**Hand-over note: spray painting arm for a furniture and panel line**

The customer sprays flat and box-shaped goods by hand with water-borne paint. Finish varies between painters, and night-shift staff are hard to find. They want a floor-standing six-axis robot arm that moves the gun. Two other coaters on the same estate want the same, so plan for 400 a year.

**What it must do**
- Reach 1.5 m from the swing axis to the wrist, and swing through at least 300° in all.
- Carry 10 kg at the tool flange: gun, bracket and regulators.
- Move the wrist at 2.5 m/s between strokes with the arm stretched out.
- Return to a taught point within ±0.2 mm.
- Stay where it is when power fails, and know its position after a weekend switched off.

**Where it goes**
- It stands on a plinth 480 mm square. The foot must fit; connections may overhang at the back.
- The site's floor crane lifts 175 kg at the plinth.
- Overspray and wash-down splashes: IP54. The booth is not classed as explosive.
- Supply is 220 V three-phase, 4 kW, with air at 6 bar.
- Guns and brackets are bought to ISO 9409-1-40-4-M6.
- The customer fits their own paint valves on the arm, and needs air and 24 V signals there.
- No loose lines along the forearm or wrist, where they gather paint and drip.
- It runs two shifts. Grease must be changeable without taking joints apart.

**Money**
Works cost of the arm, without control cabinet, at or below 8,000 dollars.

**Who makes it**
We are a medium-sized machine builder with lathes, machining centres, a paint line and an assembly hall. Within reach are sheet-metal shops, forges, moulders, die casters, iron and light-metal foundries, gear cutters, extruders, welders, heat treaters and the usual drive and bearing dealers.

## Design

### What ten kilos at full stretch asks

The links add up to the reach: the shoulder stands 175 mm ahead of the swing axis, the upper arm is 620 mm, and the forearm is 690 mm long, set 165 mm above the elbow. That gives 175 + 620 + √(690² + 165²) = 1,504 mm to the wrist centre. The flange is 119 mm further on.

The worst holding case is the arm stretched out, with the elbow and the flange at shoulder height and the gun pointing forward. The payload's lever is then √(690² + 165²) + 119 = 828 mm about the elbow, and 1,448 mm about the shoulder. Link weights below are estimates.

| Axis | Needed with 10 kg | Drive, ratio | Rated / peak |
|---|---|---|---|
| J1 swing | no gravity load; inertia only | 1.5 kW, 119:1 | 455 / 1,200 N m |
| J2 shoulder | 142 N m + links, about 470 | 1.5 kW, 141:1 | 541 / 1,030 |
| J3 elbow | 81 N m + links, about 167 | 750 W, 121:1 | 167 / 412 |
| J4 forearm roll | 98 N × 0.119 m = 12, + links | 200 W, 75:1 | 33 / 98 |
| J5 wrist bend | 12, + links | 200 W, 80:1 | 24 / 51 |
| J6 flange | none if the tool is centred | 200 W, 50:1 | 16 / 34 |

J2's ratio is boxed in. Holding 470 N m with a 4.8 N m motor at 80 % efficiency needs at least 122:1. Moving the wrist at 2.5 m/s on a 1.33 m radius at 3,000 rpm allows at most 167:1. A J3 reducer as heavy as J2's would add 4.6 kg × 9.81 × 0.62 m = 28 N m, and 129:1, which holds 495 N m, would then be 3 short. I take 141:1, which holds 541.

J3 has no margin. Its motor could give 232 N m, so the reducer sets the limit. A larger one would put more mass on the elbow, for which J2 has 15 % in hand; those 28 N m would leave under 9 %, on estimated weights, so the links must be weighed first. It also needs new seats in the elbow housing and the arm's hub, and a new stop, all still to be worked out. Until J3 gets a larger reducer, tools that stand far out must be lighter.

### Choosing the layout

| Question | Taken | Rejected | Why it loses |
|---|---|---|---|
| Where J3's drive sits | at the elbow | at the shoulder, with a parallel link | saves 7.7 kg × 9.81 × 0.62 m = 47 N m at J2, but adds a link and its bearings and narrows the elbow's range |
| Cables past J1 | through a hollow reducer | a loop round the drum | 330° round Ø378 is 1.1 m of moving cable in the overspray |
| Upper arm's support | one side, on the reducers' own bearings | a yoke | a second cheek would close the far end of the axis, where the cables enter |
| J5's motor | in the fork's root, with a belt | on the J5 axis | its 96 mm body would stand out beside the gun |

The one-sided arm can work because the elbow folds back inward. The forearm lies in the plane of the swing axis, only 108 mm from J2's carrier face, so the payload's tilting moment there is 11 N m, or 22 N m with the flange turned fully to the side. J1's swing tilts it far more, by up to about its 1,200 N m peak with the arm stretched out; that must be checked against the J2 reducer's moment rating.

### Holding the joints together

J1, J2 and J3 use bought cycloidal reducers; J4 to J6 use strain-wave units. J1's motor stands 98 mm beside the axis and drives a 77-tooth gear from a 21-tooth pinion. The gear pair's 0.16 mm of backlash, divided by the 77 mm pitch radius and 32.54:1, is 0.10 mm at full reach.

Six M12 screws hold the arm to J2. At 40 kN each, friction of 0.15 and a 52 mm radius they carry 1,870 N m, against a peak of 1,030. A 5 mm steel ring spreads their heads' load over the aluminium. The screws' friction carries the torque and the seat only centres, so H9 is close enough there.

J3's peak torque of 412 N m bends the Ø100/84 forearm tube at 412,000 / 49,300 = 8 MPa. Strength doesn't set its 8 mm wall.

J2 and J3 also need an end to their travel that survives a control fault. A steel dog, keyed into the housing, runs in a groove of the arm's hub between two polyurethane buffers, 3° past each limit. I estimate 112 J at J2 and 127 J at J3, taken with about 11 kN, still to be tested.

### Fifteen lines up a moving arm

Twelve motor lines, user signals, air and earth form a Ø35 bundle. It rises through plastic bushes of Ø38 in J1's steel sleeve. About 0.9 m lies between its clamp in the base and its grip in the turret, much of it in a loose turn on the floor, and spreads ±165° to 183° a metre, for which its cables must be ordered.

Conduit then loops into the upper arm on J2's axis and out on J3's. Only four cables go on through J4, inside a thin tube that keeps them off the fast input shaft. They stay inside the forearm. J5's two end in the fork's root; J6's two go on through a turn under the far cover into the wrist body. Air and signals end on the elbow's rear lid, near four M6 threads for the customer's valves.

### Keeping paint out and grease in

The booth isn't explosive, so ordinary servomotors do and no purge is needed. A V-ring wipes the turret's disc; nitrile gaskets or liquid gasket close the covers. J2 and J3 have fill and drain plugs. J1's old grease leaves by a tube to a capped outlet on the connector plate.

### Four hundred arms a year

Eleven aluminium shapes are cast. If one die costs 100,000 dollars, it adds 50 dollars to each of 2,000 arms, or 550 dollars for all eleven. Against an 8,000 dollar limit, sand patterns win; they also allow the cored hollow housings. They ask for draft, mostly 1.2°, and about 3 mm of stock on machined faces.

The crane's limit keeps iron out of the turret. I estimate its casting at 20 kg in aluminium; iron would make it 54 kg, and the arm, 155 kg by the sum of its pieces, about 189 kg. The base stays iron, since no joint carries it.

| Pieces | Material | Process |
|---|---|---|
| Base | cast iron | sand cast, milled |
| Turret, upper arm, elbow housing, fork, wrist body, lids and covers | aluminium A356 | sand cast, milled |
| Forearm tube | aluminium A356 | cast, turned, drilled |
| Collar, J5 bearing plate | 6061-T6 | turned, drilled |
| Motor plates, J4 bearing plate, wrist cap | 6061-T6 | milled from plate |
| Hub covers; floor plate | 6061-T6; 5052-H32 | laser cut |
| Connector plate; clamp rings | S235; S355 | laser cut |
| J1 sleeve, J4 shaft, J5 stub, tool flange | steel C45 | turned, blackened |
| Centre gear, pinion | 16MnCr5 | turned, hobbed, hardened, ground |
| Stops; buffers | 42CrMo4; polyurethane rubber | milled; cut from sheet |
| J4 sleeve; shaft guard | stainless 304; 6063-T6 | sawn from tube |
| Cable guide | acetal | milled |
| Gaskets; battery board | nitrile; FR4 | cut from sheet; etched, placed |

Motors, reducers, bearings, belts, seals and connectors are bought.

### Building and servicing

The J1 reducer goes into the turret, then the drum and sleeve are fitted from below. The J1 and J2 motors follow, then the upper arm. The elbow is built on the bench and bolted on whole, as is the wrist after the forearm tube. The covers and the connector plate come last. Both belts are tensioned by slotted motor plates with 3 mm of travel. The encoder cells sit behind the connector plate, which draws out with its cables.

### Against the brief

| Target | Verdict |
|---|---|
| Reach 1.5 m; swing 300° | met: 1,504 mm; 330° |
| 10 kg | missed at the worst place: J3 is at its full rating with the arm stretched out and the gun forward, and a load standing out from the flange exceeds it; with the flange down it takes about 92 % |
| 2.5 m/s | met: J2, the slowest, gives 2.8 m/s at 141:1 |
| ±0.2 mm | to be tested |
| Hold without power | a brake in every motor; holding to be tested |
| Keep position | two battery cells, changed one at a time; to be tested |
| 480 mm plinth | met: foot 424 mm square; the connection box overhangs at the back, 310 mm behind the axis |
| 175 kg | to be weighed on the first arm: the pieces add up to 155 kg, and a J3 reducer as heavy as J2's (9.3 kg for 4.7 kg) would make it about 160 kg |
| IP54 | missed as drawn: two Ø54 openings and a Ø6 weep hole lead into the upper arm, and IP5X keeps out even a 1 mm wire; the openings need sealed covers and the weep hole a plug or a filtered drain, and the whole arm is then to be tested |
| 220 V, 4 kW | voltage met; motor ratings add up to 4.35 kW, so the draw over a real cycle is to be tested |
| Tool flange | met: Ø50, four M6 on Ø40 |
| Air and signals for valves | met, at the elbow lid |
| No loose lines on forearm or wrist | missed for the gun's hoses: the arm's own cables run inside, but their Ø14 bundle leaves only 5 mm beside it in the 19 mm throat at J4, so paint and air hoses must run outside. They need one smooth, closed sleeve clamped along forearm and wrist, its slack at J4, J5 and J6 to be tested, and J6's ±360° cut to what the sleeve can follow; will the buyer take that, or pay for a wider hollow wrist? |
| Grease change | met for J1 to J3, by plugs behind the covers and J1's outlet; missed for J4 to J6, which have no grease ports; each needs one to fill and one to drain, to be worked out with the reducers' maker |
| Two shifts | not shown: the life of reducers, belts and moving cables has to be worked out for a real cycle |
| 8,000 dollars | not costed; sand patterns, one motor type for J1 and J2, one for J4 to J6, and one fork cover for both sides serve it |

Weak spots, of which I accept the first two:
- The shoulder conduit loop stands about 0.5 m out to the side and needs clear space.
- J4 twists its cables about 310° a metre, against their 360.
- J2's last 5° forward would take the elbow below the foot, so on a level floor I set the control's limit at 130° from upright instead of 140°; at 130° the elbow clears the floor by 41 mm. J2's steel stop stays at 143°, so after a control fault the elbow would strike such a floor first, at about 135°. Either the stop moves back, with room for the buffer's give, or the plinth must be high enough; how high is the buyer's?
Another I don't accept: J1's end lugs are bare castings, a last stop behind the control's limits and not made for a full-speed hit. At 200° a second the payload alone brings 160 J, but the lugs overlap by only about 13 × 18 mm, half the face of a J2 buffer. They must grow and need buffers between them, and both must be sized and tested for the stretched arm at full speed; the swing has 30° to spare for this.

Open points, none of them in the model that follows and all holding up its release: J1's stops, J2's forward stop, J3's reducer, the upper arm's openings and weep hole, the grease ports, and the gun's hoses, as the buyer's answer may change the wrist.

design.py (build123d, millimetres) builds the pieces and their assembly, and ends with product, the parts list, where each made piece names the folder of its shop programs. Part 1 of 5:

FILE: design.py
"""It is sealed to IP54 but not purged: for water-borne paint, and not for explosive atmospheres."""
import functools
import math
from collections import namedtuple

from build123d import *


# ---- Axes. The arm points to -x; the upper arm lies on the far side, +y.
SHOULDER_X, SHOULDER_Z = -175, 530
UPPER_ARM, ELBOW_RISE, FOREARM, FLANGE_DROP = 620, 165, 690, 119
ARM_LEAN = 50
J2_RANGE, J3_RANGE = (-140, 90), (-85, 135)  # from the zero pose: upper arm upright, forearm level, flange down
ZERO_KEY, ZERO_ANGLE = 5, {1: -50, 2: 45, 3: 0, 4: 0, 6: 105}  # in that pose a key of this width drops into a pair of notches at each axis
J5_ZERO_PIN = (0, 51)  # at J5 a pin of that size passes through the far cheek into the wrist body

# ---- Foundry and shop standards
DRAFT, STOCK, LEAD, GASKET, PLAY, PRESS = 1.2, 3, 0.5, 0.8, 0.02, 0.02
SLOPE = math.tan(math.radians(DRAFT))
RAMP_ANGLE = 30  # leads an O-ring into its bore
PIN_ROOM, PIN_FIT = 0.5, "E9"  # a pin that clocks a piece stands in a slot: its room each way along it, and the fit of the flanks
PITCH = {3: 0.5, 4: 0.7, 5: 0.8, 6: 1, 8: 1.25, 10: 1.5, 12: 1.75, 14: 1, 36: 1.5}
CLEARANCE = {3: 3.4, 4: 4.5, 5: 5.5, 6: 6.6, 8: 9, 10: 11, 12: 13.5}
HEAD = {3: (5.5, 2.5), 4: (7, 3), 5: (8.5, 4), 6: (10, 5), 8: (13, 6), 10: (16, 8), 12: (18, 10)}  # ISO 4762: head, key
KEYWAY = {12: (4, 1.8), 14: (5, 2.3), 19: (6, 2.8), 22: (6, 2.8)}  # DIN 6885: width, depth in the hub

# ---- Servo motors with brake and encoder
Motor = namedtuple("Motor", "frame corner pilot pilot_h circle screw flange shaft shaft_l end_screw stator brake encoder cap plug")
MOTOR_130 = Motor(130, 168, 110, 6, 145, 8, 12, 22, 55, 6, 112, 42, 36, 90, (30, 20, 22))
MOTOR_80 = Motor(80, 106, 70, 3, 90, 6, 8, 19, 35, 6, 92, 40, 26, 66, (22, 18, 12))
MOTOR_60 = Motor(60, 78, 50, 3, 70, 5, 7, 14, 30, 5, 50, 28, 18, 50, (18, 12, 8))

# ---- Reducers; lengths count from the face of the case that seats, toward the output
Reducer = namedtuple("Reducer", "outer flange pilot rear nose_d nose output face case_bolts output_bolts bore")
J1_UNIT = Reducer(222, 22, 182, 18, 182, 44, 144, 52, (204, 8, 10), (115, 8, 10), 68)
J2_UNIT = Reducer(189, 24, 160, 22, 160, 44, 132, 54, (174, 16, 8), (104, 6, 12), 40)
J3_UNIT = Reducer(145, 20, 124, 19, 122, 39, 100, 46, (135, 16, 6), (76, 6, 10), 34)
J4_UNIT = Reducer(110, 12, 90, 14, 91, 14, 85, 28, (102, 12, 4), (77, 16, 4), 40)
J5_UNIT = Reducer(88, -6, 72, 6, 72, 6, 56, 11, (80, 12, 3), (32, 8, 4), 20)
J6_UNIT = Reducer(85, 14, 60, 10, 68, 28, 50, 21, (77, 12, 3), (17, 6, 4), 25)
CYCLOIDAL = (J1_UNIT, J2_UNIT, J3_UNIT)
INPUT_END = {J1_UNIT: 20, J2_UNIT: 37, J3_UNIT: 26, J4_UNIT: 12, J5_UNIT: 2, J6_UNIT: 6}  # how far the input reaches into the output
J1_RATIO, J2_RATIO, J3_RATIO, J4_RATIO, J5_RATIO, J6_RATIO = 32.54, 141, 121, 50, 80, 50
BIG_BEARING, SHAFT_BEARING = (65, 85, 10), (30, 42, 7)  # 6813 and 6806
J5_SHAFT, J5_BEARING, PILOT_BEARING, PILOT_Z = 12, (17, 26, 5), (10, 19, 5), 3  # 6803 and 6800, on either side of the J5 wave generator
BIG_FLOAT, SHAFT_FLOAT, PILOT_FLOAT = 0.5, 0.5, 0.2  # end play of the outer rings that slide in their seats
J1_SEAL, J2_SEAL, J3_SEAL, J6_SEAL = (48, 62, 8), (38, 55, 8), (32, 47, 7), (25, 52, 7)  # DIN 3760
MOTOR_SEAL = (25, 40, 7)  # DIN 3760; the frame 130 motor is ordered with it, as its face is a wall of J1's grease room
INPUT_GEAR = {J2_UNIT: 30, J3_UNIT: 24}  # over the teeth, which pass through the seal when the motor is fitted
CASE_CORD = {J1_UNIT: 3, J2_UNIT: 3, J3_UNIT: 3, J6_UNIT: 1.5}  # O-rings on the pilots
FACE_CORD, FACE_GROOVE, CARRIER_RING = 2, (2.8, 1.6), {J1_UNIT: 62, J2_UNIT: 30, J3_UNIT: 30}  # O-rings inside the bolt circles, squeezed 20 %
CLAMP_RING, CLAMP_RING_T = {J2_UNIT: (78, 130), J3_UNIT: (54, 98)}, 5  # steel, to spread the load of the carriers' screws over the casting

# ---- Stops of J2 and J3: a dog, keyed in a notch of the housing under four screws of the reducer's case, runs in a groove of the arm's hub, between two buffers
# At full speed with 10 kg the arm brings 112 and 127 J, which a buffer of polyurethane rubber, 95 Shore A, takes with about 11 kN and less than half its length.
Stop = namedtuple("Stop", "angle inner outer")  # the place of the dog, and the radii of its tooth
STOPS = {J2_UNIT: Stop(67.5, 71, 103), J3_UNIT: Stop(-112.5, 55, 81)}
STOP_FOOT, STOP_SCREWS, STOP_CORNER, STOP_PLAY, STOP_GAP = 15, 4, 5, 0.2, 1
FOOT_ARC, TOOTH_ARC, BUFFER_ARC, OVERRUN = 80, 12, 50, 3
GROOVE_DEPTH, GROOVE_CORNER, BUFFER_T, BUFFER_ROOM = 16, 8.5, 15, 2.5  # beside a buffer there is room for it to bulge

# ---- Base
FOOT, FOOT_R, FOOT_T, FOOT_WEB, FOOT_PAD, FOOT_RELIEF = 424, 50, 22, 19, 100, (124, 4)
ANCHOR, ANCHOR_IN, ANCHOR_D, ANCHOR_SEAT, FOOT_DOWEL = 181, 139, 14, 26, 8
DRUM_R, DRUM_TOP, BASE_WALL, BASE_PARTING = 189, 268, 6, 14
DRUM_MOUTH, V_RING, V_GROOVE = 336, (345, 6.5, 8), (7.5, 7)  # the V-ring lies in a groove of the drum's rim and wipes the turret's disc
BOX_HALF, BOX_END, BOX_TOP, BOX_WINDOW = 112, 310, 258, (172, 192)
BOX_MID = (BASE_PARTING + BOX_TOP) / 2
BASE_LUG, TURRET_LUG = (196, 234, 24, 290), (-209, 22, 272, 302)  # they meet about two degrees past each end of J1's range
LUG_RIB = (8, 24, 45)  # thickness, and depth in the middle and at the ends: under the box's roof, it takes the lug's blow to the side walls
DECK, DECK_HUB_R, DECK_UNDER, DECK_PAD, DECK_HOLES = (133, 141, 147), 82, 126, 152, (136, 50)  # the deck thickens toward its hub
FLOOR_OPENING, FLOOR_PLATE, FLOOR_T, FLOOR_RECESS = 330, 360, 3, 9
PANEL, PANEL_T = (212, 232), 4
SOCKET, SOCKET_HOLES, SOCKET_CUT, SOCKET_DEPTH, SOCKET_AT = (43, 113), (32, 103), (34, 84), 14, [(-66, 34), (-8, 34)]  # size 16 B bulkhead housing
AIR_IN, BOARD_AT, BOARD, BOARD_HOLES, SPACER = (55, 62), (54, -30), (54, 120, 1.6), (44, 110), 8
CELLS, HOLDER_PEGS = [(-10, -4), (10, -4)], [(-6, 2.75), (6, 49.25)]  # holders for AA cells, Keystone 2460
BUNDLE, CLAMP_AT, CLAMP, CLAMP_STAND = 35, (-37, -26), (18, 66, 46, 52), 45  # length, width, height, screws; it comes out with the connector plate
DRAIN_ANGLE, DRAIN_D, DRAIN_RING, DRAIN_OUT = 45, 8, 10, (8, -78)  # J1's grease leaves through carrier and deck, and by a tube to the connector plate

# ---- Turret
DISC_R, DISC_UNDER, DISC_TOP, TURRET_WALL, TURRET_FLOOR = 184, 269, 320, 8, 274
HOOD_HALF, HOOD_END, NECK_SIDE, NECK_R = 100, 246, 108, 170
ROOT_BLEND, BOSS_BLEND = 4, 6
RIM_X, RIM_Z, RIM_ANGLE, RIM_LENGTH = 197, 444, 22, 275
HOOD_OPENING = [(2, -40, 48), (134, 0, 88), (2, 40, 48)]
LID_T, LID_CROWN, LID_INSET, LID_FRONT, LID_END = 5, 25, 9, -54, 227
SHOULDER_R, SHOULDER_NEAR, SHOULDER_FAR = 112, -112, 102
DROP = [(0, 0, SHOULDER_R), (-75, -228, -127), (61, -112, 51)]
COVER_CREASE, COVER_FACE, COVER_BEVEL, COVER_WALL = -170, -212, 35, 4
EYES, EYE_Z, EYE_BOSS = [(-16, -150), (-40, 127), (90, 124)], 440, 15
# The arm is lifted by three slings of 1.5 m, with the upper arm 50 degrees back and the forearm level: its centre of mass then lies below the eyes and well inside their triangle.
PAD, PAD_FACE, PAD_HOLES = (44, 123, 391), -111, [(x, z) for x in (55, 108) for z in (338, 370)]
TURRET_PORT, GLAND_THREAD, FITTING_THREAD = (-110, 375), 36, 14
CONDUIT, GLAND_BOSS, GLAND_SEAT, GLAND_BORE, GLAND_H = 34.5, 28, 50, 30, 28  # corrugated conduit NW29
CABLE_SEAL_T, CABLE_SEAL_SQUEEZE, WEB_GRIP_SQUEEZE, STUB_GRIP_SQUEEZE = 12, 0.5, 1.1, 1.5
J1_SEAT, SKIRT_R, GEAR_ROOF, J1_MOTOR_Z = 200, 116, 252, 282
MODULE, PINION_TEETH, GEAR_TEETH, GEAR_Z, GEAR_WIDTH, BACKLASH = 2, 21, 77, 227, 18, 0.08
J1_MOTOR_X = MODULE * (PINION_TEETH + GEAR_TEETH) / 2
PINION_LIP, PINION_GAP, PINION_WASHER = (16, 3), 2, (30, 3)  # the lip seats on the end of the shaft, and keeps the hub the gap off the motor's face
GEAR_BORE, SLEEVE_BORE, SLEEVE_FLANGE, SLEEVE_TOP = 54, 42, (78, 6), 288
BUSH = (38, 22, 54, 2)  # bore, length, flange and its thickness: one lines each mouth of the sleeve
RELIEF, RELIEF_POSTS, POST = (50, 98, 17), [(0, -41.5), (0, 41.5)], 35  # strain relief over the sleeve
J2_SEAT, J2_MOTOR_Y, J2_WALL = 54, -2, 22

# ---- Upper arm, about the J2 axis, z toward the elbow
ARM_NEAR, ARM_FAR, ARM_EDGE, ARM_WALL = 154, 222, 12, 7
ARM_MID = (ARM_NEAR + ARM_FAR) / 2
ARM_OUTLINE = [(0, 0, 109), (-2381, 215, 2499), (0, UPPER_ARM, 87), (-665, 312, -620)]
ARM_OPENINGS, ARM_OPENING_D = [(33, 187), (33, 417)], 54
LOWER_HUB, UPPER_HUB = (112, 104, 128), (90, 143, 162)  # radius, joint face, inner face
HUB_FLOOR = 7  # round the seat of its screws a hub's floor stands so much higher, behind the groove of the stop
HUB_FIT = "H9"  # the arm is too long for the mill, and the gantry holds no closer; the seats only centre it, screws and dowel hold it
HUB_BACK, HUB_OPENING, HUB_COVER, HUB_COVER_T, WEEP = 225, 140, 172, 4, (94, 6)

# ---- Elbow housing, about the J3 axis
ELBOW_R, ELBOW_NEAR, ELBOW_FAR, ELBOW_WALL = 90, -95, 141, 6.5
CAP_CREASE, CAP_FACE, CAP_BEVEL = -114, -135, 20
HOUSE_FRONT, HOUSE_REAR, HOUSE_HALF, HOUSE_UNDER, HOUSE_TOP, NECK_HALF = -139, 91, 65, 94, (233, 240), 45
RIB_X, RIB_TOP, RIB_HALF = (-88, 46), 249, 30
NOSE_PAD, NECK_FRONT, NECK_CHAMFER = (-108, 15, 240), ((-126, 110), (-84, 6)), 12  # the pad's rear end, half width and top; the ends of the neck's front face
BARREL_BLEND, REAR_ROUND, SIDE_HOLE, SIDE_HOLE_AT = 8, 12, (4, 4), (70, 177)
REAR_LID = [(-42, 21, 10), (42, 21, 10), (42, 92, 8), (58, 106, 12), (58, 226, 10), (-58, 226, 10), (-58, 106, 12), (-42, 92, 8)]
REAR_OPENING = [(-33, 40, 8), (33, 40, 8), (33, 107, 3), (46, 107, 5), (46, 219, 8), (-46, 219, 8), (-46, 107, 5), (-33, 107, 3)]
REAR_LID_END, AIR_OUT, USER_SOCKET = 115, (27, 192), (-27, 192)
ELBOW_PORT, J3_SEAT, J3_MOTOR_Y, J3_WALL = (-40, 185), 100, 52, 19
J4_SEAT, LEDGE_X, J4_SHAFT, J4_SHOULDER = -124, 48, (34, 24, -140, 71), -98
BRIDGE, BRIDGE_TOP, BRIDGE_SPAN, BRIDGE_PINS = (88, 50, 10), 33, 76, [(-38, -9.5), (38, 9.5)]
SHAFT_GUARD, BRIDGE_BOSS = (50, 1.5, -108), (46.8, 12)  # a tube on a boss of the bearing plate keeps the cables off the J4 shaft: diameter, wall, front end
CIRCLIP = (28.6, 1.5, 1.6)  # DIN 471 for a shaft of 30: groove, thickness, groove's width
J4_BELT, J4_TEETH, J4_DROP, PULLEY_X = 5, (24, 36), 61.8, LEDGE_X + BRIDGE[2] + 0.5  # HTD 275-5M
J4_SLEEVE, SLEEVE_THROAT, SLEEVE_LIP = (22, 1, 76.5), 19, 2  # lips in the collar and the cable guide cover the sleeve's ends
GUIDE_POST, GUIDE_T, GUIDE_R, GUIDE_SEAT, BELL_MOUTH = 15, 8, 16, (22.2, 4), 3
CLIP_Y, CLIP_REACH, CLIP_T, ELBOW_BUNDLE = 3, 15, 3, 14  # holds the wrist's cables clear of the J4 belt
J4_MOTOR_Z, MOTOR_PLATE_T, SLOT_TRAVEL = ELBOW_RISE - J4_DROP, 6, 3

# ---- Forearm and wrist, about the wrist centre
COLLAR_D, COLLAR_FRONT, COLLAR_REAR = 130, 523, 549.5
TUBE_D, TUBE_BORE, TUBE_SPIGOT, TUBE_CIRCLE, TUBE_FLANGES = 100, 84, (94, 3), 115, ((126, 10), (COLLAR_D, 15))
TUBE_PLAY = 0.06  # of its spigots
TUBE_WEB, WEB_LIP = (262, 44), (26, 2)  # place and width of a web across the tube, in which a rubber insert grips the wrist's cables and ends J4's twist
FORK_R, FORK_HALF, FORK_SIDE, FORK_SLOT, FORK_ROOT, FORK_END, SLOT_CORNER = 60, 51, 64, 45.5, 118, 228, 16
FORK_KINK, FORK_TAPER, GUARD_END = 145, 15, 209
GUARD_T, GUARD_TIERS, GUARD_WALL, GUARD_NOSE = 5, ((44, 30, 81), (34, 21, 91)), 3.5, (150, 16, 140)  # the nose falls from a crease: its place, first angle and radius
J5_SEAT, J5_MOTOR_X, J5_MOTOR_Y, J5_BELT, J5_TEETH, J5_PULLEY_Y = -51, 157.5, -39, 3, 28, -62  # HTD 399-3M
PULLEY_HUB, PULLEY_WEB = (24, 12), 2.5  # the web of the J5 motor's pulley seats on the end of the shaft
J5_PLATE, FORK_ROOM, STUB_SEAT, STUB_SPIGOT, STUB_BORE = (62, 84), (124, 191, 44), 49, 44, 38
STUB_LIP = 3  # outside its bearing
STUB_MOUTH = STUB_SEAT + BIG_BEARING[2] + STUB_LIP
J5_LID_SPIGOT, J5_LID_RIM, J5_LID_HUB, J5_LID_RING = (58, 1.5), 2.5, (72, 4.5), 64  # the bearing plate that closes the J5 reducer
WRIST_CLIP_AT, WRIST_BUNDLE = (117, 52), 9  # holds the J6 cables in the far cheek
WRIST_R, WRIST_HALF, COLUMN_R, J6_SEAT, WRIST_TOP, WRIST_CAP_T = 58, 44, 43.3, -85, 63, 11
WRIST_BOX, WRIST_ROOM, J6_MOTOR_Z = (-43, 50, 43), (-32, 40, 31.5), -46
WRIST_PAD = (18, -70, 6)  # on the column's near side, under the drum: half width, lower edge, corner
PLUG_NOTCH, J6_SEAL_Z = (19, 39), -53
FLANGE_D, FLANGE_CIRCLE, FLANGE_RECESS, FLANGE_T, FLANGE_SPIGOT = 50, 40, (25, 6), 13, (36, 2)  # ISO 9409-1-40-4-M6
FLANGE_PINS = (27, 3, 60)  # circle, places, first angle: two of the three are pinned, so that the flange fits one way only

ARM_FRAME = Location((SHOULDER_X, 0, SHOULDER_Z), (0, ARM_LEAN, 0))
ELBOW_FRAME = Location((ARM_FRAME * Pos(0, 0, UPPER_ARM)).position)
WRIST_FRAME = ELBOW_FRAME * Pos(-FOREARM, 0, ELBOW_RISE)
FRAMES = {"base": Location(), "turret": Location(), "arm": ARM_FRAME, "elbow": ELBOW_FRAME, "forearm": WRIST_FRAME, "wrist": WRIST_FRAME, "flange": WRIST_FRAME}


# ---- Work planes, named for the way they look
def up(z, x=0, y=0):
    return Plane((x, y, z), (1, 0, 0), (0, 0, 1))


def down(z, x=0, y=0):
    return Plane((x, y, z), (1, 0, 0), (0, 0, -1))


def near(y, x=0, z=0):
    return Plane((x, y, z), (1, 0, 0), (0, -1, 0))


def far(y, x=0, z=0):
    return Plane((x, y, z), (1, 0, 0), (0, 1, 0))


def rear(x, y=0, z=0):
    return Plane((x, y, z), (0, 1, 0), (1, 0, 0))


def front(x, y=0, z=0):
    return Plane((x, y, z), (0, 1, 0), (-1, 0, 0))


def reverse(plane, by=0):
    """The plane that looks the other way, from `by` behind this one."""
    return Plane(plane.offset(-by).origin, plane.x_dir, -plane.z_dir)


RIM = Plane(Location((RIM_X, 0, RIM_Z), (0, RIM_ANGLE, 0)))
TAPER = Plane(Location((FORK_KINK, -FORK_SIDE, 0), (0, 0, FORK_TAPER)) * near(0).location)
OTHER_SIDE = Rot(180, 0, 0)
FAR_TAPER = Plane(OTHER_SIDE * TAPER.location)
CENTRE = [(0, 0)]


# ---- Patterns and outlines. An outline is a band round circles (x, y, r), counter-clockwise; a negative r is hollow.
def ring(d, count, start=None):
    start = 180 / count if start is None else start
    return [(d / 2 * math.cos(a), d / 2 * math.sin(a)) for a in (math.radians(start + 360 * k / count) for k in range(count))]


def grid(w, h, x=0, y=0):
    return [(x + i * w / 2, y + j * h / 2) for i, j in ((-1, -1), (1, -1), (1, 1), (-1, 1))]


def corners(points):
    """The circles that round the corners (x, y, r) of a polygon."""
    circles = []
    for before, (x, y, r), after in zip(points[-1:] + points[:-1], points, points[1:] + points[:1]):
        a, b = ((Vector(*p[:2]) - Vector(x, y)).normalized() for p in (before, after))
        centre = Vector(x, y) + (a + b).normalized() * (r / math.sin(math.radians(a.get_angle(b)) / 2))
        circles.append((centre.X, centre.Y, math.copysign(r, b.cross(a).Z)))
    return circles


def oblong(x0, x1, y0, y1, r):
    return corners([(x0, y0, r), (x1, y0, r), (x1, y1, r), (x0, y1, r)])


def centred(w, h, r, x=0, y=0):
    return oblong(x - w / 2, x + w / 2, y - h / 2, y + h / 2, r)


def keyhole(r, half, end, blend=16, corner=8):
    x = math.sqrt((r + blend) ** 2 - (half + blend) ** 2) + 0.2
    return [(0, 0, r), (x, -half - blend, -blend), (end - corner, corner - half, corner), (end - corner, half - corner, corner), (x, half + blend, -blend)]


def sector(inner, outer, start, end, corner, play=0):
    """A band between two radii and two angles, with rounded corners, grown by the play."""
    polar, r, edges = lambda radius, angle: Vector(*ring(2 * radius, 1, angle)[0]), corner + play, []
    for radius, way, (first, last) in ((outer - corner, 1, (start, end)), (inner + corner, -1, (end, start))):
        lean = way * math.degrees(math.asin(corner / radius))
        rim = [polar(radius + way * r, angle) for angle in (first + lean, (first + last) / 2, last - lean)]
        flanks = polar(radius, first + lean) + polar(r, first - 90 * way), polar(radius, last - lean) + polar(r, last + 90 * way)
        edges += [Edge.make_tangent_arc(flanks[0], polar(way, first), rim[0]), Edge.make_three_point_arc(*rim), Edge.make_tangent_arc(rim[2], polar(way, last - lean + 90), flanks[1])]
    return Face(Wire([*edges[:3], Edge.make_line(edges[2] @ 1, edges[3] @ 0), *edges[3:], Edge.make_line(edges[5] @ 1, edges[0] @ 0)]))


def outline(circles, inset=0):
    if isinstance(circles, Face):
        return circles
    circles = [(Vector(x, y), r - inset) for x, y, r in circles]
    if len(circles) == 1:
        return Face(Wire.make_circle(circles[0][1], Plane(circles[0][0])))
    pairs = list(zip(circles, circles[1:] + circles[:1]))
    normals = [math.atan2((b - a).Y, (b - a).X) - math.acos((ra - rb) / (b - a).length) for (a, ra), (b, rb) in pairs]
    edges = []
    for k, ((a, ra), (b, rb)) in enumerate(pairs):
        way = math.copysign(1, ra)
        turn = way * (way * (normals[k] - normals[k - 1]) % math.tau)
        on = [Vector(math.cos(t), math.sin(t)) for t in (normals[k] - turn, normals[k] - turn / 2, normals[k])]
        edges += [Edge.make_three_point_arc(*(a + n * ra for n in on)), Edge.make_line(a + on[2] * ra, b + on[2] * rb)]
    return Face(Wire(edges))


def polygon(points):
    return outline(corners(points)) if len(points[0]) == 3 else Face(Wire.make_polygon(points))


def profile(points):
    """A polygon of (x, y) points; a third number rounds that corner."""
    face = Face(Wire.make_polygon([p[:2] for p in points]))
    for x, y, r in (p for p in points if len(p) == 3):
        face = face.fillet_2d(r, [face.vertices().sort_by_distance((x, y, 0))[0]])
    return face


# ---- Solids that the pieces are put together from
def prism(plane, face, start, end, edge=0):
    solid = Solid.extrude(face.moved(Pos(0, 0, min(start, end))), (0, 0, abs(end - start)))
    if edge:
        solid = solid.fillet(edge, solid.edges().group_by(Axis.Z)[0] + solid.edges().group_by(Axis.Z)[-1])
    return solid.moved(plane.location)


def rod(plane, d, start, end, at=(0, 0)):
    return prism(plane, outline([(*at, d / 2)]), start, end)


def drafted(plane, face, height, edge=0, taper=DRAFT):
    """A face raised by height (or sunk, if negative) with draft, its far edge rounded."""
    solid = Solid.extrude_taper(face if face.normal_at().Z > 0 else -face, (0, 0, abs(height)), taper)
    if edge:
        solid = solid.fillet(edge, solid.faces().sort_by(Axis.Z)[-1].edges())
    return (solid if height > 0 else solid.mirror(Plane.XY)).moved(plane.location)


def slab(plane, face, above, below, edge=0):
    """Drafted both ways from the parting plane."""
    return drafted(plane, face, above, edge).fuse(drafted(plane, face, -below, edge))


def turned(plane, points, arc=360):
    """A profile of (radius, height) points turned about the plane's normal."""
    return Solid.revolve(profile(points).moved(Rot(0, 0, -(arc % 360) / 2) * Rot(90, 0, 0)), arc, Axis.Z).moved(plane.location)


def gear_outline(teeth, module=MODULE):
    """Involute teeth of 20 degrees, the first on +x."""
    pitch, angle = module * teeth / 2, math.radians(20)
    base, tip, root = pitch * math.cos(angle), pitch + module, pitch - 1.25 * module
    involute = lambda a: math.tan(a) - a
    half = lambda r: (math.pi * module / 2 - BACKLASH) / (2 * pitch) + involute(angle) - involute(math.acos(min(base / r, 1)))
    polar = lambda r, a: Vector(r * math.cos(a), r * math.sin(a))
    radii, step, edges = [root + (tip - root) * k / 4 for k in range(5)], math.tau / teeth, []
    for a in (k * step for k in range(teeth)):
        rise, fall = [polar(r, a - half(r)) for r in radii], [polar(r, a + half(r)) for r in radii[::-1]]
        edges += [Edge.make_spline(rise), Edge.make_three_point_arc(rise[-1], polar(tip, a), fall[0]), Edge.make_spline(fall),
                  Edge.make_three_point_arc(fall[-1], polar(root, a + step / 2), polar(root, a + step - half(root)))]
    return Face(Wire(edges))


# ---- Machined features. Each cuts the piece that is being built, and stays on its list of cuts for the programs.
Cut = namedtuple("Cut", "kind name plane spots sizes")
CUTS = []


def piece(function):
    @functools.cache
    @functools.wraps(function)
    def build(*sizes):
        first = len(CUTS)
        part = function(*sizes)
        part.cuts = CUTS[first:]
        return part
    return build


def sink(kind, name, plane, spots, points, **sizes):
    tool = turned(Plane.XY, points)
    add([tool.moved(plane.location * Pos(*spot)) for spot in spots], mode=Mode.SUBTRACT)
    CUTS.append(Cut(kind, name, plane, spots, sizes))


def face_off(name, plane, circles, stock=12):
    """An open face: all that stands above the plane goes."""
    add(prism(plane, outline(circles, -6), 0, stock), mode=Mode.SUBTRACT)
    CUTS.append(Cut("face", name, plane, CENTRE, dict(face=outline(circles))))


def pocket(name, plane, circles, height, spots=CENTRE):
    """A floor on the plane, with upright walls."""
    add([prism(plane, outline(circles).moved(Pos(*spot)), 0, height) for spot in spots], mode=Mode.SUBTRACT)
    CUTS.append(Cut("pocket", name, plane, spots, dict(face=outline(circles), height=height)))


def bore(name, plane, *steps, above=0, cord=0):
    """Steps of (diameter, depth) below the plane; a third word, its fit, marks a seat, which has a lead-in if its shoulder leaves room for the tool.
    If the first seat takes an O-ring of the given cord, its lead-in is a ramp whose mouth is wider than the ring."""
    points, top, ramp = [(0, above)], above, cord * 2 / 3
    led = [d for before, (d, _, *fit) in zip(((math.inf,), *steps), steps) if fit and before[0] - d > 4]
    wide, deep = (ramp * math.tan(math.radians(RAMP_ANGLE)), ramp) if ramp else (LEAD, LEAD)
    for d, depth, *fit in steps:
        points += [(d / 2 + wide, top), (d / 2, top - deep)] if d in led else [(d / 2, top)]
        points, top = points + [(d / 2, -depth)], -depth
        wide, deep = (LEAD, LEAD) if fit else (wide, deep)
    sink("bore", name, plane, CENTRE, points + [(0, top)], steps=steps, above=above, ramp=ramp, led=led)


def band(name, plane, inner, outer, height):
    sink("band", name, plane, CENTRE, [(inner / 2, 0), (outer / 2, 0), (outer / 2, height), (inner / 2, height)], inner=inner, outer=outer)


def drilled(name, plane, spots, d, depth, above=0):
    sink("drill", name, plane, spots, [(0, above), (d / 2, above), (d / 2, -depth), (0, -depth)], d=d, depth=depth, above=above)


def spot_face(name, plane, spots, d, height):
    sink("seat", name, plane, spots, [(0, 0), (d / 2, 0), (d / 2, height), (0, height)], d=d, height=height)


def reamed(name, plane, spots, d, depth, through=False):
    core = round(d - 0.2, 1)
    end = [(0, -depth)] if through else [(core / 2, -depth), (core / 2, -depth - 1), (0, -depth - 1 - 0.18 * core)]
    sink("ream", name, plane, spots, [(0, 0), (d / 2, 0), (d / 2, -depth), *end], d=d, depth=depth, core=core, through=through)


def pin_slots(name, plane, spots, d, depth, toward=(0, 0)):
    """Each points toward the pilot or pin that locates the piece, so that the distance between the two is free."""
    for spot in spots:
        along = (Vector(*spot) - Vector(*toward)).normalized() * PIN_ROOM
        ends = [tuple(Vector(*spot) + along * side)[:2] for side in (-1, 1)]
        circles = [(*end, (d + PLAY) / 2) for end in ends]
        add(prism(plane, outline(circles), -depth, 0), mode=Mode.SUBTRACT)
        add(drafted(plane, outline(circles, -LEAD), -LEAD, 0, 45), mode=Mode.SUBTRACT)
        CUTS.append(Cut("slot", f"{name}, {d} {PIN_FIT}", plane, ends, dict(width=d + PLAY, depth=depth)))


def tapped(name, plane, spots, d, depth, through=False):
    core, drill = round((d - PITCH[d]) * 10 + 0.01) / 10, depth + 1.6 * PITCH[d]
    end = [(0, -depth)] if through else [(core / 2, -depth), (core / 2, -drill), (0, -drill - 0.18 * core)]
    sink("tap", name, plane, spots, [(0, 0), (d / 2, 0), (d / 2, -depth), *end], d=d, depth=depth, core=core, drill=drill, through=through)


def zero_mark(plane, r, angle, reach=1.5, depth=ZERO_KEY):
    """A notch in the round edge, of radius r, of the face on the plane."""
    ends = [(*ring(2 * at, 1, angle)[0], ZERO_KEY / 2) for at in (r - reach, r + ZERO_KEY)]
    pocket("zero mark", plane.offset(-depth), ends, depth + 1)


def plate(circles, thickness, plane):
    """A piece that is milled all round, below the plane."""
    add(prism(plane, outline(circles), -thickness, 0))
    CUTS.append(Cut("outline", "outline", plane, CENTRE, dict(face=outline(circles), depth=thickness)))


def keyway(plane, shaft, start, end):
    width, depth = KEYWAY[shaft]
    add(prism(plane, profile(grid(shaft / 2 + depth, width, shaft / 4 + depth / 2)), start, end), mode=Mode.SUBTRACT)


class Bolts:
    """A set of socket cap screws whose heads bear on the plane `seat`, and the holes that it needs."""
    every = []

    def __init__(self, name, body, seat, spots, d, length, grip, painted=False):
        self.name, self.body, self.seat, self.spots, self.d, self.length, self.grip = name, body, seat, spots, d, length, grip
        self.kind = f"{'Painted screw' if painted else 'Screw'} M{d}x{length}"
        self.joint = seat.offset(-grip)
        self.depth = math.ceil(2 * (length - grip + 1.5 * PITCH[d])) / 2
        before = sum(len(b.spots) for b in Bolts.every if b.kind == self.kind)
        self.copies = [f"{self.kind}-{before + k + 1}" for k in range(len(spots))]
        Bolts.every.append(self)

    def clear(self, sunk=0, above=0):
        if sunk:
            spot_face(f"seats of the {self.name}", self.seat, self.spots, HEAD[self.d][0] + 1, sunk)
        drilled(f"holes for the {self.name}", self.seat, self.spots, CLEARANCE[self.d], self.grip, above)

    def tap(self, through=0):
        tapped(f"threads for the {self.name}", self.joint, self.spots, self.d, through or self.depth, bool(through))


def case_screws(name, body, unit, seat, length, painted=False):
    circle, count, d = unit.case_bolts
    return Bolts(name, body, seat.offset(abs(unit.flange)), ring(circle, count), d, length, abs(unit.flange), painted)


def stop_screws(name, body, unit, seat, length):
    """The screws of a case that carries a stop: the plain ones, and the longer ones through the stop's foot."""
    circle, count, d = unit.case_bolts
    spots = ring(circle, count, STOPS[unit].angle - (STOP_SCREWS - 1) * 180 / count)
    return (Bolts(f"{name} reducer", body, seat.offset(unit.flange), spots[STOP_SCREWS:], d, length, unit.flange),
            Bolts(f"{name} stop", body, seat.offset(unit.flange + STOP_FOOT), spots[:STOP_SCREWS], d, length + STOP_FOOT, unit.flange + STOP_FOOT))


def output_screws(name, body, unit, seat, length, grip):
    circle, count, d = unit.output_bolts
    return Bolts(name, body, seat.offset(grip), ring(circle, count), d, length, grip)


def motor_screws(name, body, motor, face, length):
    return Bolts(name, body, face.offset(motor.flange), ring(motor.circle, 4), motor.screw, length, motor.flange)


# ---- Where the drives sit: each reducer's seat looks toward its output, each motor's face along its shaft
J1_AT, J2_AT, J3_AT = down(J1_SEAT), far(J2_SEAT, SHOULDER_X, SHOULDER_Z), far(J3_SEAT)
J4_AT, J5_AT, J6_AT = front(J4_SEAT, 0, ELBOW_RISE), far(J5_SEAT), down(J6_SEAT)
J5_CASE_AT, J6_CASE_AT = (Plane(at.location * Rot(0, 0, 15)) for at in (J5_AT, J6_AT))  # at J5 the belt then runs between the heads of the screws
J1_MOTOR_AT, J2_MOTOR_AT, J3_MOTOR_AT = down(J1_MOTOR_Z, J1_MOTOR_X), far(J2_MOTOR_Y, SHOULDER_X, SHOULDER_Z), far(J3_MOTOR_Y)
J4_MOTOR_AT, J5_MOTOR_AT, J6_MOTOR_AT = rear(LEDGE_X, 0, J4_MOTOR_Z), near(J5_MOTOR_Y, J5_MOTOR_X), down(J6_MOTOR_Z)
J1_OUT, J2_OUT, J3_OUT = J1_AT.offset(J1_UNIT.face), far(J2_SEAT + J2_UNIT.face), far(J3_SEAT + J3_UNIT.face, 0, UPPER_ARM)
J4_OUT, J5_OUT, J6_OUT = front(FOREARM + J4_SEAT - J4_UNIT.face), J5_AT.offset(J5_UNIT.face), J6_AT.offset(J6_UNIT.face - FLANGE_SPIGOT[1])
PANEL_AT, FLOOR_AT = rear(BOX_END + GASKET, 0, BOX_MID), down(FLOOR_RECESS)
SHOULDER_RIM, ELBOW_RIM = near(SHOULDER_NEAR, SHOULDER_X, SHOULDER_Z), near(ELBOW_NEAR)
HUB_BACKS = [far(HUB_BACK), far(HUB_BACK, 0, UPPER_ARM)]
TURRET_PORT_AT, ELBOW_PORT_AT = far(HOOD_HALF + 1, *TURRET_PORT), far(HOUSE_HALF + 2, *ELBOW_PORT)

# ---- Screws that show. Every screw of the arm is set in threadlocker, which also seals its thread.
PANEL_SCREWS = Bolts("connector plate", "base", PANEL_AT.offset(PANEL_T), grid(196, 216) + [(-98, 0), (98, 0), (0, -108), (0, 108)], 5, 12, PANEL_T + GASKET)
SOCKET_SCREWS = Bolts("connectors", "base", PANEL_AT.offset(PANEL_T + 4), [p for at in SOCKET_AT for p in grid(*SOCKET_HOLES, *at)], 4, 8, 4)
LID_SCREWS = Bolts("lid", "turret", RIM.offset(LID_T), [(-256, -80), (-256, 80)], 5, 16, LID_T, True)
LID_TAIL_SCREW = Bolts("lid's tail", "turret", up(RIM_Z + LID_T), [(236, 0)], 5, 16, LID_T, True)
SHOULDER_SCREWS = Bolts("shoulder cover", "turret", SHOULDER_RIM.offset(8), ring(200, 2, 0) + ring(200, 2, 70), 6, 20, 8, True)
CAP_SCREWS = Bolts("elbow cover", "elbow", ELBOW_RIM.offset(7), ring(157, 4, 0), 5, 16, 7, True)
REAR_SCREWS = Bolts("rear lid", "elbow", rear(HOUSE_REAR + 8), grid(103, 92, 0, 165) + [(-26, 28), (26, 28)], 4, 16, 8, True)
COLLAR_SCREWS = Bolts("tube's rear flange", "forearm", front(COLLAR_FRONT - TUBE_FLANGES[1][1]), ring(TUBE_CIRCLE, 12, 0), 6, 25, TUBE_FLANGES[1][1], True)
FORK_SCREWS = Bolts("tube's front flange", "forearm", rear(FORK_END + TUBE_FLANGES[0][1]), ring(TUBE_CIRCLE, 12, 0), 6, 20, TUBE_FLANGES[0][1], True)
GUARD_SCREWS = [Bolts("fork cover", "forearm", side.offset(GUARD_T), [(-51, 0), (98, -43), (98, 43)], 4, 12, GUARD_T, True) for side in (near(-FORK_SIDE), far(FORK_SIDE))]
GUARD_TAIL_SCREWS = [Bolts("fork cover's tail", "forearm", side.offset(GUARD_T), [(58, -43), (58, 43)], 4, 12, GUARD_T, True) for side in (TAPER, FAR_TAPER)]
WRIST_CAP_SCREWS = Bolts("wrist cap", "wrist", up(WRIST_TOP + 5), grid(81, 69, 3.5), 4, 12, 5, True)
J6_CASE = case_screws("J6 reducer", "wrist", J6_UNIT, J6_CASE_AT, 20, True)

# ---- Screws, dowels and grease plugs inside
FLOOR_SCREWS = Bolts("floor plate", "base", FLOOR_AT.offset(FLOOR_T), ring(345, 6, 0), 5, 10, FLOOR_T)
CLAMP_POSTS = [(CLAMP_AT[0] + side * CLAMP[3] / 2, CLAMP_AT[1]) for side in (-1, 1)]
CLAMP_SCREWS = Bolts("cable clamp", "base", reverse(PANEL_AT, CLAMP_STAND + CLAMP[2]), [(x, -y) for x, y in CLAMP_POSTS], 5, 55, CLAMP[2])
BOARD_SCREWS = Bolts("battery board", "base", reverse(PANEL_AT, SPACER + BOARD[2]), grid(*BOARD_HOLES, BOARD_AT[0], -BOARD_AT[1]), 3, 6, BOARD[2])
SLEEVE_SCREWS = Bolts("J1 sleeve", "base", down(DECK_UNDER - SLEEVE_FLANGE[1]), ring(65, 4), 5, 16, SLEEVE_FLANGE[1])
J1_OUTPUT = output_screws("J1 carrier", "base", J1_UNIT, J1_OUT, 40, J1_OUT.origin.Z - DECK_UNDER)
J1_CASE = case_screws("J1 reducer", "turret", J1_UNIT, J1_AT, 40)
GEAR_SCREWS = Bolts("centre gear", "turret", up(GEAR_Z + GEAR_WIDTH), ring(84, 6), 5, 25, GEAR_WIDTH)
J1_MOTOR = motor_screws("J1 motor", "turret", MOTOR_130, reverse(J1_MOTOR_AT), 25)
PINION_SCREW = Bolts("pinion", "turret", J1_MOTOR_AT.offset(MOTOR_130.shaft_l + PINION_LIP[1] + PINION_WASHER[1]), CENTRE, MOTOR_130.end_screw, 20, PINION_LIP[1] + PINION_WASHER[1])
J2_CASE, J2_STOP = stop_screws("J2", "turret", J2_UNIT, J2_AT, 40)
J2_MOTOR = motor_screws("J2 motor", "turret", MOTOR_130, reverse(J2_MOTOR_AT), 25)
J2_GEAR_SCREW = Bolts("J2 input gear", "turret", J2_MOTOR_AT.offset(MOTOR_130.shaft_l + 38), CENTRE, 6, 50, 38)
J2_OUTPUT = output_screws("J2 carrier", "arm", J2_UNIT, J2_OUT, 40, LOWER_HUB[2] + CLAMP_RING_T - J2_OUT.origin.Y)
J3_OUTPUT = output_screws("J3 carrier", "arm", J3_UNIT, J3_OUT, 35, UPPER_HUB[2] + CLAMP_RING_T - J3_OUT.origin.Y)
HUB_SCREWS = [Bolts("hub cover", "arm", back.offset(HUB_COVER_T + GASKET), ring(157, 4), 5, 12, HUB_COVER_T + GASKET, True) for back in HUB_BACKS]
J3_CASE, J3_STOP = stop_screws("J3", "elbow", J3_UNIT, J3_AT, 30)
J3_MOTOR = motor_screws("J3 motor", "elbow", MOTOR_80, reverse(J3_MOTOR_AT), 20)
J3_GEAR_SCREW = Bolts("J3 input gear", "elbow", J3_MOTOR_AT.offset(MOTOR_80.shaft_l + 39), CENTRE, 6, 50, 39)
J4_CASE = case_screws("J4 reducer", "elbow", J4_UNIT, J4_AT, 20)
BRIDGE_SCREWS = Bolts("bearing plate", "elbow", rear(LEDGE_X + BRIDGE[2], 0, ELBOW_RISE), grid(BRIDGE_SPAN, 38), 5, 20, BRIDGE[2])
GUIDE_SCREWS = Bolts("cable guide", "elbow", BRIDGE_SCREWS.seat.offset(GUIDE_POST + GUIDE_T), ring(BRIDGE_SPAN, 2, 0), 4, 14, GUIDE_T)
J4_PLATE_SCREWS = Bolts("J4 motor plate", "elbow", J4_MOTOR_AT.offset(MOTOR_PLATE_T), grid(BRIDGE_SPAN, 13, 0, 19.5), 5, 16, MOTOR_PLATE_T)
J4_MOTOR = motor_screws("J4 motor", "elbow", MOTOR_60, reverse(J4_MOTOR_AT), 12)
J4_OUTPUT = output_screws("collar", "forearm", J4_UNIT, J4_OUT, 16, 6)
J5_LID_AT = reverse(J5_AT, J5_UNIT.rear)
J5_CASE = Bolts("J5 reducer", "forearm", J5_LID_AT.offset(J5_LID_RIM), ring(*J5_UNIT.case_bolts[:2], 0), J5_UNIT.case_bolts[2], 14, J5_UNIT.rear + J5_LID_RIM)
J5_PLATE_SCREWS = Bolts("J5 motor plate", "forearm", J5_MOTOR_AT.offset(MOTOR_PLATE_T), grid(42, 75), 4, 16, MOTOR_PLATE_T)
J5_MOTOR = motor_screws("J5 motor", "forearm", MOTOR_60, reverse(J5_MOTOR_AT), 12)
J5_PULLEY_SCREW = Bolts("J5 motor pulley", "forearm", J5_MOTOR_AT.offset(MOTOR_60.shaft_l + PULLEY_WEB), CENTRE, MOTOR_60.end_screw, 12, PULLEY_WEB)
J5_OUTPUT = output_screws("J5 output", "wrist", J5_UNIT, J5_OUT, 10, 4.5)
STUB_SCREWS = Bolts("stub", "wrist", far(WRIST_HALF + 12), grid(47, 27), 4, 20, 12)
J6_MOTOR = motor_screws("J6 motor", "wrist", MOTOR_60, reverse(J6_MOTOR_AT), 16)
J6_HUB_SCREW = Bolts("J6 wave generator", "wrist", J6_MOTOR_AT.offset(MOTOR_60.shaft_l + 6), CENTRE, MOTOR_60.end_screw, 16, 6)
J6_OUTPUT = output_screws("tool flange", "flange", J6_UNIT, J6_OUT, 10, 4.5)
RELIEF_SCREWS = Bolts("strain relief", "turret", up(J1_MOTOR_Z + POST + RELIEF[2]), RELIEF_POSTS, 5, 25, RELIEF[2])
CLIP_SCREW = Bolts("cable clip", "elbow", up(ELBOW_RISE + BRIDGE_TOP + CLIP_T, LEDGE_X + BRIDGE[2] / 2, CLIP_Y), CENTRE, 4, 8, CLIP_T)
WRIST_CLIP_SCREW = Bolts("wrist clip", "forearm", far(WRIST_CLIP_AT[1] + CLIP_T, WRIST_CLIP_AT[0]), CENTRE, 4, 8, CLIP_T)
TERMINAL_T, TERMINAL_ANGLE = 1, 30
BASE_EARTH = Bolts("earth lead", "base", down(DECK_UNDER - TERMINAL_T), ring(J1_UNIT.output_bolts[0], 1, 45), 5, 10, TERMINAL_T)
ARM_EARTH = Bolts("earth lead", "arm", far(LOWER_HUB[2] + TERMINAL_T), [(16, 0)], 5, 10, TERMINAL_T)
DOWEL_D, DOWEL_L = 6, 16
DOWELS = {"J1": ("base", J1_OUT, [(57.5, 0)]), "J2": ("arm", J2_OUT, [(52, 0)]), "J3": ("arm", J3_OUT, [(38, 0)]),
          "collar": ("forearm", front(COLLAR_FRONT), ring(112, 1, 75)), "fork": ("forearm", rear(FORK_END), ring(112, 1, 75))}
PIN_D, PIN_L = 4, 10
PINS = {"bearing plate": ("elbow", BRIDGE_SCREWS.joint, BRIDGE_PINS), "tool flange": ("flange", J6_OUT, ring(*FLANGE_PINS)[:2])}
DRAIN_AT = ring(J1_UNIT.output_bolts[0], 1, -DRAIN_ANGLE)[0]
PLUG_D, PLUG_L = 8, 8
PLUGS = {"J1 fill": ("turret", up(J1_MOTOR_Z, 0, -58)), "J1 vent": ("turret", up(J1_MOTOR_Z, 0, 58)),
         "J2 fill": ("turret", near(J2_MOTOR_Y, SHOULDER_X, SHOULDER_Z + 73)), "J2 drain": ("arm", far(LOWER_HUB[2])),
         "J3 fill": ("elbow", near(J3_MOTOR_Y, 0, -50)), "J3 drain": ("arm", far(UPPER_HUB[2], 0, UPPER_ARM))}


def dowel_hole(name):
    _, plane, spots = DOWELS[name]
    reamed("dowel hole", plane, spots, DOWEL_D - PRESS, DOWEL_L / 2)


def dowel_slot(name):
    _, plane, spots = DOWELS[name]
    pin_slots(f"slot of the {name} dowel", reverse(plane), [(x, -y) for x, y in spots], DOWEL_D, DOWEL_L / 2 + 0.5)


def ring_recess(d):
    """The step of a bore that holds an O-ring round a spigot of diameter d."""
    return d + 2 * FACE_GROOVE[0], FACE_GROOVE[1]

def plug_hole(name, wall):
    tapped(f"grease plug, {name}", PLUGS[name][1], CENTRE, PLUG_D, wall, True)


def stop_notch(unit, seat, depth):
    """It keys the dog's foot, in the wall of a reducer's seat that is so deep."""
    stop, floor = STOPS[unit], unit.flange - LEAD
    notch = sector(unit.outer / 2 - STOP_CORNER, stop.outer, stop.angle - FOOT_ARC / 2, stop.angle + FOOT_ARC / 2, STOP_CORNER, STOP_PLAY)
    pocket("notch of the stop", seat.offset(floor), notch, depth - floor + 1)


# ---- Base. Each casting is its outer body less its room, both as cast, and is then machined.
def drum_r(z):
    return DRUM_R - (z - BASE_PARTING) * SLOPE


@functools.cache
def base_outer():
    top, (x0, x1, half, lug_top) = DRUM_TOP + STOCK, BASE_LUG
    with BuildPart() as body:
        add(drafted(up(BASE_PARTING), profile([(60, -BOX_HALF), (BOX_END + 5.9, -BOX_HALF), (BOX_END + 5.9, BOX_HALF), (60, BOX_HALF)]), BOX_TOP - BASE_PARTING, taper=1))
        fillet(body.edges().filter_by(Axis.X).group_by(Axis.Z)[-1], 8)
        add(turned(Plane.XY, [(0, BASE_PARTING), (DRUM_R, BASE_PARTING), (drum_r(top), top), (0, top)]).moved(Rot(0, 0, 180)))
        fillet(body.edges(Select.NEW).filter_by(lambda e: e.bounding_box().max.Z > 100 and e.center().X > 100), 7)
        add(drafted(up(BOX_TOP - 1), outline(oblong(x0, x1, -half, half, 6)), lug_top - BOX_TOP + 1, 3, 4))
        fillet(body.edges(Select.NEW), ROOT_BLEND)
        with BuildPart() as foot:
            add(slab(up(BASE_PARTING), outline(centred(FOOT, FOOT, FOOT_R)), FOOT_T - BASE_PARTING, BASE_PARTING + STOCK))
            fillet(foot.faces().sort_by(Axis.Z)[-1].edges(), 5)
            width, height = FOOT_RELIEF
            for plane in (near(0), rear(0)):
                add(prism(plane, profile([(-FOOT_PAD + 3, FOOT_WEB), (FOOT_PAD - 3, FOOT_WEB), (FOOT_PAD + 3, FOOT_T + 3), (-FOOT_PAD - 3, FOOT_T + 3)]), -FOOT, FOOT), mode=Mode.SUBTRACT)
                add(prism(plane, profile([(-width / 2 - 6, -5), (width / 2 + 6, -5), (width / 2 - 3, height), (-width / 2 + 3, height)]), -FOOT, FOOT), mode=Mode.SUBTRACT)
        add(turned(Plane.XY, [(180, 16), (DRUM_R + 15, 16), (DRUM_R + 15, FOOT_WEB - 0.5), (DRUM_R - 0.5, FOOT_WEB, 13), (DRUM_R - 1.5, 40), (180, 40)]))
    return body.part


@functools.cache
def base_room():
    under, top, root = DECK
    inner = lambda z: drum_r(z) - BASE_WALL
    with BuildPart() as room:
        add(prism(up(0), outline(oblong(120, BOX_END - 12, BASE_WALL + 3 - BOX_HALF, BOX_HALF - BASE_WALL - 3, 8)), BASE_PARTING + BASE_WALL + 1, BOX_TOP - BASE_WALL, 5))
        add(rod(up(0), 2 * drum_r(under), under, DRUM_TOP), mode=Mode.SUBTRACT)
        thickness, middle, ends = LUG_RIB
        arch = [(-BOX_HALF, 1), (-BOX_HALF, -ends), (-BOX_HALF / 2, -middle, 30), (BOX_HALF / 2, -middle, 30), (BOX_HALF, -ends), (BOX_HALF, 1)]
        add(prism(rear(sum(BASE_LUG[:2]) / 2, 0, BOX_TOP - BASE_WALL), profile(arch), -thickness / 2, thickness / 2), mode=Mode.SUBTRACT)
        add(turned(Plane.XY, [(0, -STOCK), (FLOOR_OPENING / 2, -STOCK), (FLOOR_OPENING / 2, FOOT_WEB + 1), (inner(20), FOOT_WEB + 1, 5), (inner(under), under, 6), (DECK_HUB_R + 6, under), (DECK_HUB_R, DECK_UNDER - STOCK),
                              (20, DECK_UNDER - STOCK), (20, DECK_PAD + STOCK), (DECK_HUB_R, DECK_PAD + STOCK), (DECK_HUB_R + 6, root, 5), (inner(top), top, 6),
                              (inner(DRUM_TOP - 22), DRUM_TOP - 22), (DRUM_MOUTH / 2, DRUM_TOP - 11), (DRUM_MOUTH / 2, DRUM_TOP + STOCK), (0, DRUM_TOP + STOCK)]))
        for angle in range(60, 301, 48):
            rib = prism(near(0), profile([(DECK_HUB_R - 4, under + 2), (DECK_HUB_R - 4, DECK_UNDER), (DRUM_R - 4, under - 45), (DRUM_R - 4, under + 2)]), -3.5, 3.5)
            add(rib.moved(Rot(0, 0, angle)), mode=Mode.SUBTRACT)
        with PolarLocations(DECK_HOLES[0], 7, 36, 336):
            add(rod(up(under), DECK_HOLES[1], -1, root - under + 1))
        add(prism(rear(BOX_END, 0, BOX_MID), outline(centred(*BOX_WINDOW, 12)), -20, 10))
    return room.part


@piece
def make_base():
    anchors = grid(2 * ANCHOR, 2 * ANCHOR_IN) + grid(2 * ANCHOR_IN, 2 * ANCHOR)
    with BuildPart() as base:
        add(base_outer())
        add(base_room(), mode=Mode.SUBTRACT)
        face_off("foot", down(0), centred(FOOT, FOOT, FOOT_R))
        bore("recess of the floor plate", down(0), (FLOOR_PLATE + 2, FLOOR_RECESS))
        pocket("underside of the deck", down(DECK_UNDER), [(0, 0, DECK_HUB_R - 10)], 6)
        bore("recess of the sleeve's O-ring", down(DECK_UNDER), ring_recess(J1_SEAL[0]))
        BASE_EARTH.tap()
        tapped("thread of the drain", down(DECK_UNDER), [DRAIN_AT], DRAIN_D, J1_OUTPUT.grip)
        FLOOR_SCREWS.tap(through=FOOT_WEB + 1 - FLOOR_RECESS)
        SLEEVE_SCREWS.tap()
        J1_OUTPUT.clear()
        drilled("anchor holes, M12", down(0), anchors, ANCHOR_D, FOOT_T)
        reamed("dowel holes of the foot", down(0), grid(2 * ANCHOR, 2 * ANCHOR), FOOT_DOWEL, FOOT_T, through=True)
        band("rim of the drum", up(DRUM_TOP), DRUM_MOUTH - 6, 2 * DRUM_R + 2, 6)
        width, depth = V_GROOVE
        band("groove of the V-ring", up(DRUM_TOP - depth), V_RING[0], V_RING[0] + 2 * width, depth)
        zero_mark(up(DRUM_TOP), drum_r(DRUM_TOP), ZERO_ANGLE[1], 4, depth)  # it also drains the groove
        pocket("pad of the deck", up(DECK_PAD), [(0, 0, DECK_HUB_R + 4)], 6)
        bore("seat of the J1 carrier", up(DECK_PAD), (J1_UNIT.output, DECK_PAD - J1_OUT.origin.Z, "H7"), (J1_SEAL[0], DECK_PAD - DECK_UNDER, "H7"))
        dowel_slot("J1")
        spot_face("seats of the anchor bolts", up(FOOT_T - 1), anchors, ANCHOR_SEAT, 2)
        face_off("rear face", rear(BOX_END, 0, BOX_MID), centred(2 * BOX_HALF, BOX_TOP - BASE_PARTING, 6))
        PANEL_SCREWS.tap(through=15)
    return base.part


# ---- Turret
def rim_z(x, rise=0):
    return RIM_Z + rise + max(RIM_X - x, 0) * math.tan(math.radians(RIM_ANGLE))


def hood_plan(start):
    return [(start + 14, 14 - HOOD_HALF, 14), (HOOD_END - HOOD_HALF, 0, HOOD_HALF), (start + 14, HOOD_HALF - 14, 14)]


def hood(inset, near_side):
    """Neck and hood in plan, round at the rear: the neck flares toward the shoulder, the belly draws in to the disc."""
    x, half = HOOD_END - HOOD_HALF, HOOD_HALF - inset
    belly = [(0, 300), (34 - inset, 300), (36 - inset, 318 + inset, 8), (half, 347 + inset * 0.6, 30 - inset), (half, 600), (0, 600)]
    flare = [(NECK_R - inset, 290), (300, 290), (300, 450), (236 - inset, 450), (NECK_R - inset, 384 + inset / 2, 70)]
    with BuildPart() as body:
        add(prism(up(0), profile([*near_side, (x, -half), (x, half), (-230, half)]), 300, 600))
        add(turned(up(0, x), belly, 180))
        add(rod(up(0), 2 * (DISC_R - 1 - inset), 300, 380) & prism(up(0), profile(grid(100, 2 * half, x + 49)), 300, 380))
        add(turned(Plane.XY, flare, 110).moved(Rot(0, 0, 180)), mode=Mode.SUBTRACT)
    return body.part


def eye_boss(x, y, inset=0):
    return outline([(x, y, EYE_BOSS), (x, math.copysign(70, y), EYE_BOSS + 12)], inset)


@functools.cache
def turret_outer():
    side = lambda points, depth=200: slab(near(0), profile(points), depth, depth)
    top, (lug_x, lug_half, lug_z0, lug_z1), (pad_x0, pad_x1, pad_top) = STOCK + 1.5, TURRET_LUG, PAD
    elevation = [(-222, 305), (260, 305), (260, RIM_Z + top), (RIM_X, RIM_Z + top), (-80, rim_z(-80, top)), (SHOULDER_X, SHOULDER_Z), (-222, 440)]
    with BuildPart() as neck:
        add(hood(0, [(-230, -NECK_SIDE), (-70, -NECK_SIDE, 20), (-54, -HOOD_HALF, 20)]) & side(elevation))
        for x, y in EYES:
            boss = prism(up(0), eye_boss(x, y), 305, 460) & side(grid(200, 200, x, EYE_Z + 5 - 100))
            add(boss.fillet(3, boss.faces().sort_by(Axis.Z)[-1].edges()))
            fillet(neck.edges(Select.NEW).filter_by(lambda e: e.center().Z > DISC_TOP), BOSS_BLEND)
        add(drafted(near(5 - HOOD_HALF), outline(oblong(pad_x0 - 2, pad_x1 + 2, 290, pad_top + 2, 9)), 5 - HOOD_HALF - PAD_FACE, 2, 8))
        fillet(neck.edges(Select.NEW).filter_by(lambda e: e.center().Z > DISC_TOP), BOSS_BLEND - 1)
    with BuildPart() as body:
        add(turned(Plane.XY, [(0, 250), (DISC_R, 250), (DISC_R, DISC_TOP, 5), (DISC_R - 100, DISC_TOP + 3.5), (0, DISC_TOP + 3.5)]).moved(Rot(0, 0, 180)))
        add(side(grid(500, 200, 0, DISC_UNDER - 6.5 + 100)), mode=Mode.INTERSECT)
        add(neck.part)
        fillet(body.edges(Select.NEW).filter_by(lambda e: abs(e.center().Y) > HOOD_HALF - 10 and e.center().Z > DISC_TOP), ROOT_BLEND)
        add(drafted(near(0, SHOULDER_X, SHOULDER_Z), outline(DROP), STOCK - SHOULDER_NEAR))
        add(drafted(far(0, SHOULDER_X, SHOULDER_Z), outline(DROP[:1]), SHOULDER_FAR + STOCK))
        seat, mouth, floor = J2_SEAT + STOCK, SHOULDER_FAR + STOCK, J2_MOTOR_Y + J2_WALL
        add(turned(far(0, SHOULDER_X, SHOULDER_Z), [(0, floor), (76, floor, 4), (77.5, seat, 2), (92, seat, 3), (93.5, mouth), (0, mouth)]), mode=Mode.SUBTRACT)
        add(rod(up(0), 2 * SKIRT_R, 180, 270) & side(grid(300, 100, 0, J1_SEAT - 5 + 50)))
        add(rod(up(0), 76, 180, 270, (J1_MOTOR_X, 0)) & side(grid(300, 100, 0, J1_SEAT + 5 + 50)))
        add(slab(near(0), outline(oblong(J1_MOTOR_X - 20, J1_MOTOR_X + 61, 255, 272, 3)), 61, 61, 2))
        add(slab(near(0), outline(oblong(lug_x, -170, lug_z0, lug_z1, 4)), lug_half, lug_half, 3))
        add(drafted(far(HOOD_HALF - 5, *TURRET_PORT), outline([(0, 0, GLAND_BOSS)]), 8, 0, 10))
    return body.part


def hood_mouth():
    return prism(up(0), outline(HOOD_OPENING), 400, 620)


@functools.cache
def turret_room():
    w = TURRET_WALL
    with BuildPart() as room:
        add(hood(w, [(-230, w - HOOD_HALF)]))
        add(prism(near(0), profile([(-205, 295), (260, 295), (260, RIM_Z - 14), (RIM_X - 3, RIM_Z - 14), (-62, rim_z(-62, -15)), (SHOULDER_X, SHOULDER_Z - 20), (-205, 450)]), -120, 120), mode=Mode.INTERSECT)
        r = DISC_R - w - 1
        add(turned(Plane.XY, [(0, TURRET_FLOOR), (r - 27, TURRET_FLOOR), (r, TURRET_FLOOR + 7, 4), (r, DISC_TOP - w, 6), (0, DISC_TOP - w)]))
        for x, y in EYES:
            add(prism(up(0), eye_boss(x, y, w), 300, EYE_Z - 26))
        add(hood_mouth() & prism(near(0), profile([(-70, 400), (240, 400), (240, RIM_Z + 8), (RIM_X, RIM_Z + 8), (-70, rim_z(-70, 8))]), -120, 120))
        add(prism(near(0, SHOULDER_X, SHOULDER_Z), outline(DROP, w + 2), STOCK - J2_MOTOR_Y, STOCK - SHOULDER_NEAR))
        add(rod(far(0, SHOULDER_X, SHOULDER_Z), 2 * SHOULDER_R - 4, J2_MOTOR_Y - STOCK, 120), mode=Mode.SUBTRACT)
        for k, (x, z) in enumerate(SHOULDER_SCREWS.spots):  # the first boss joins the hood's rim; the others run on as ribs to the motor's wall, which feeds them
            add(prism(SHOULDER_RIM, outline([(x, z, 8), (x * 1.1, z * 1.1, 12)]), SHOULDER_NEAR - J2_MOTOR_Y if k else -26, 10), mode=Mode.SUBTRACT)
        add(prism(up(0), outline(oblong(-42, J1_MOTOR_X + 63, -68, 68, 24)), 260, J1_MOTOR_Z + 2), mode=Mode.SUBTRACT)
        add(turned(Plane.XY, [(0, J1_SEAT - 6), (88, J1_SEAT - 6), (88, GEAR_ROOF - STOCK, 4), (20, GEAR_ROOF - STOCK), (20, 290), (0, 290)]))
    return room.part
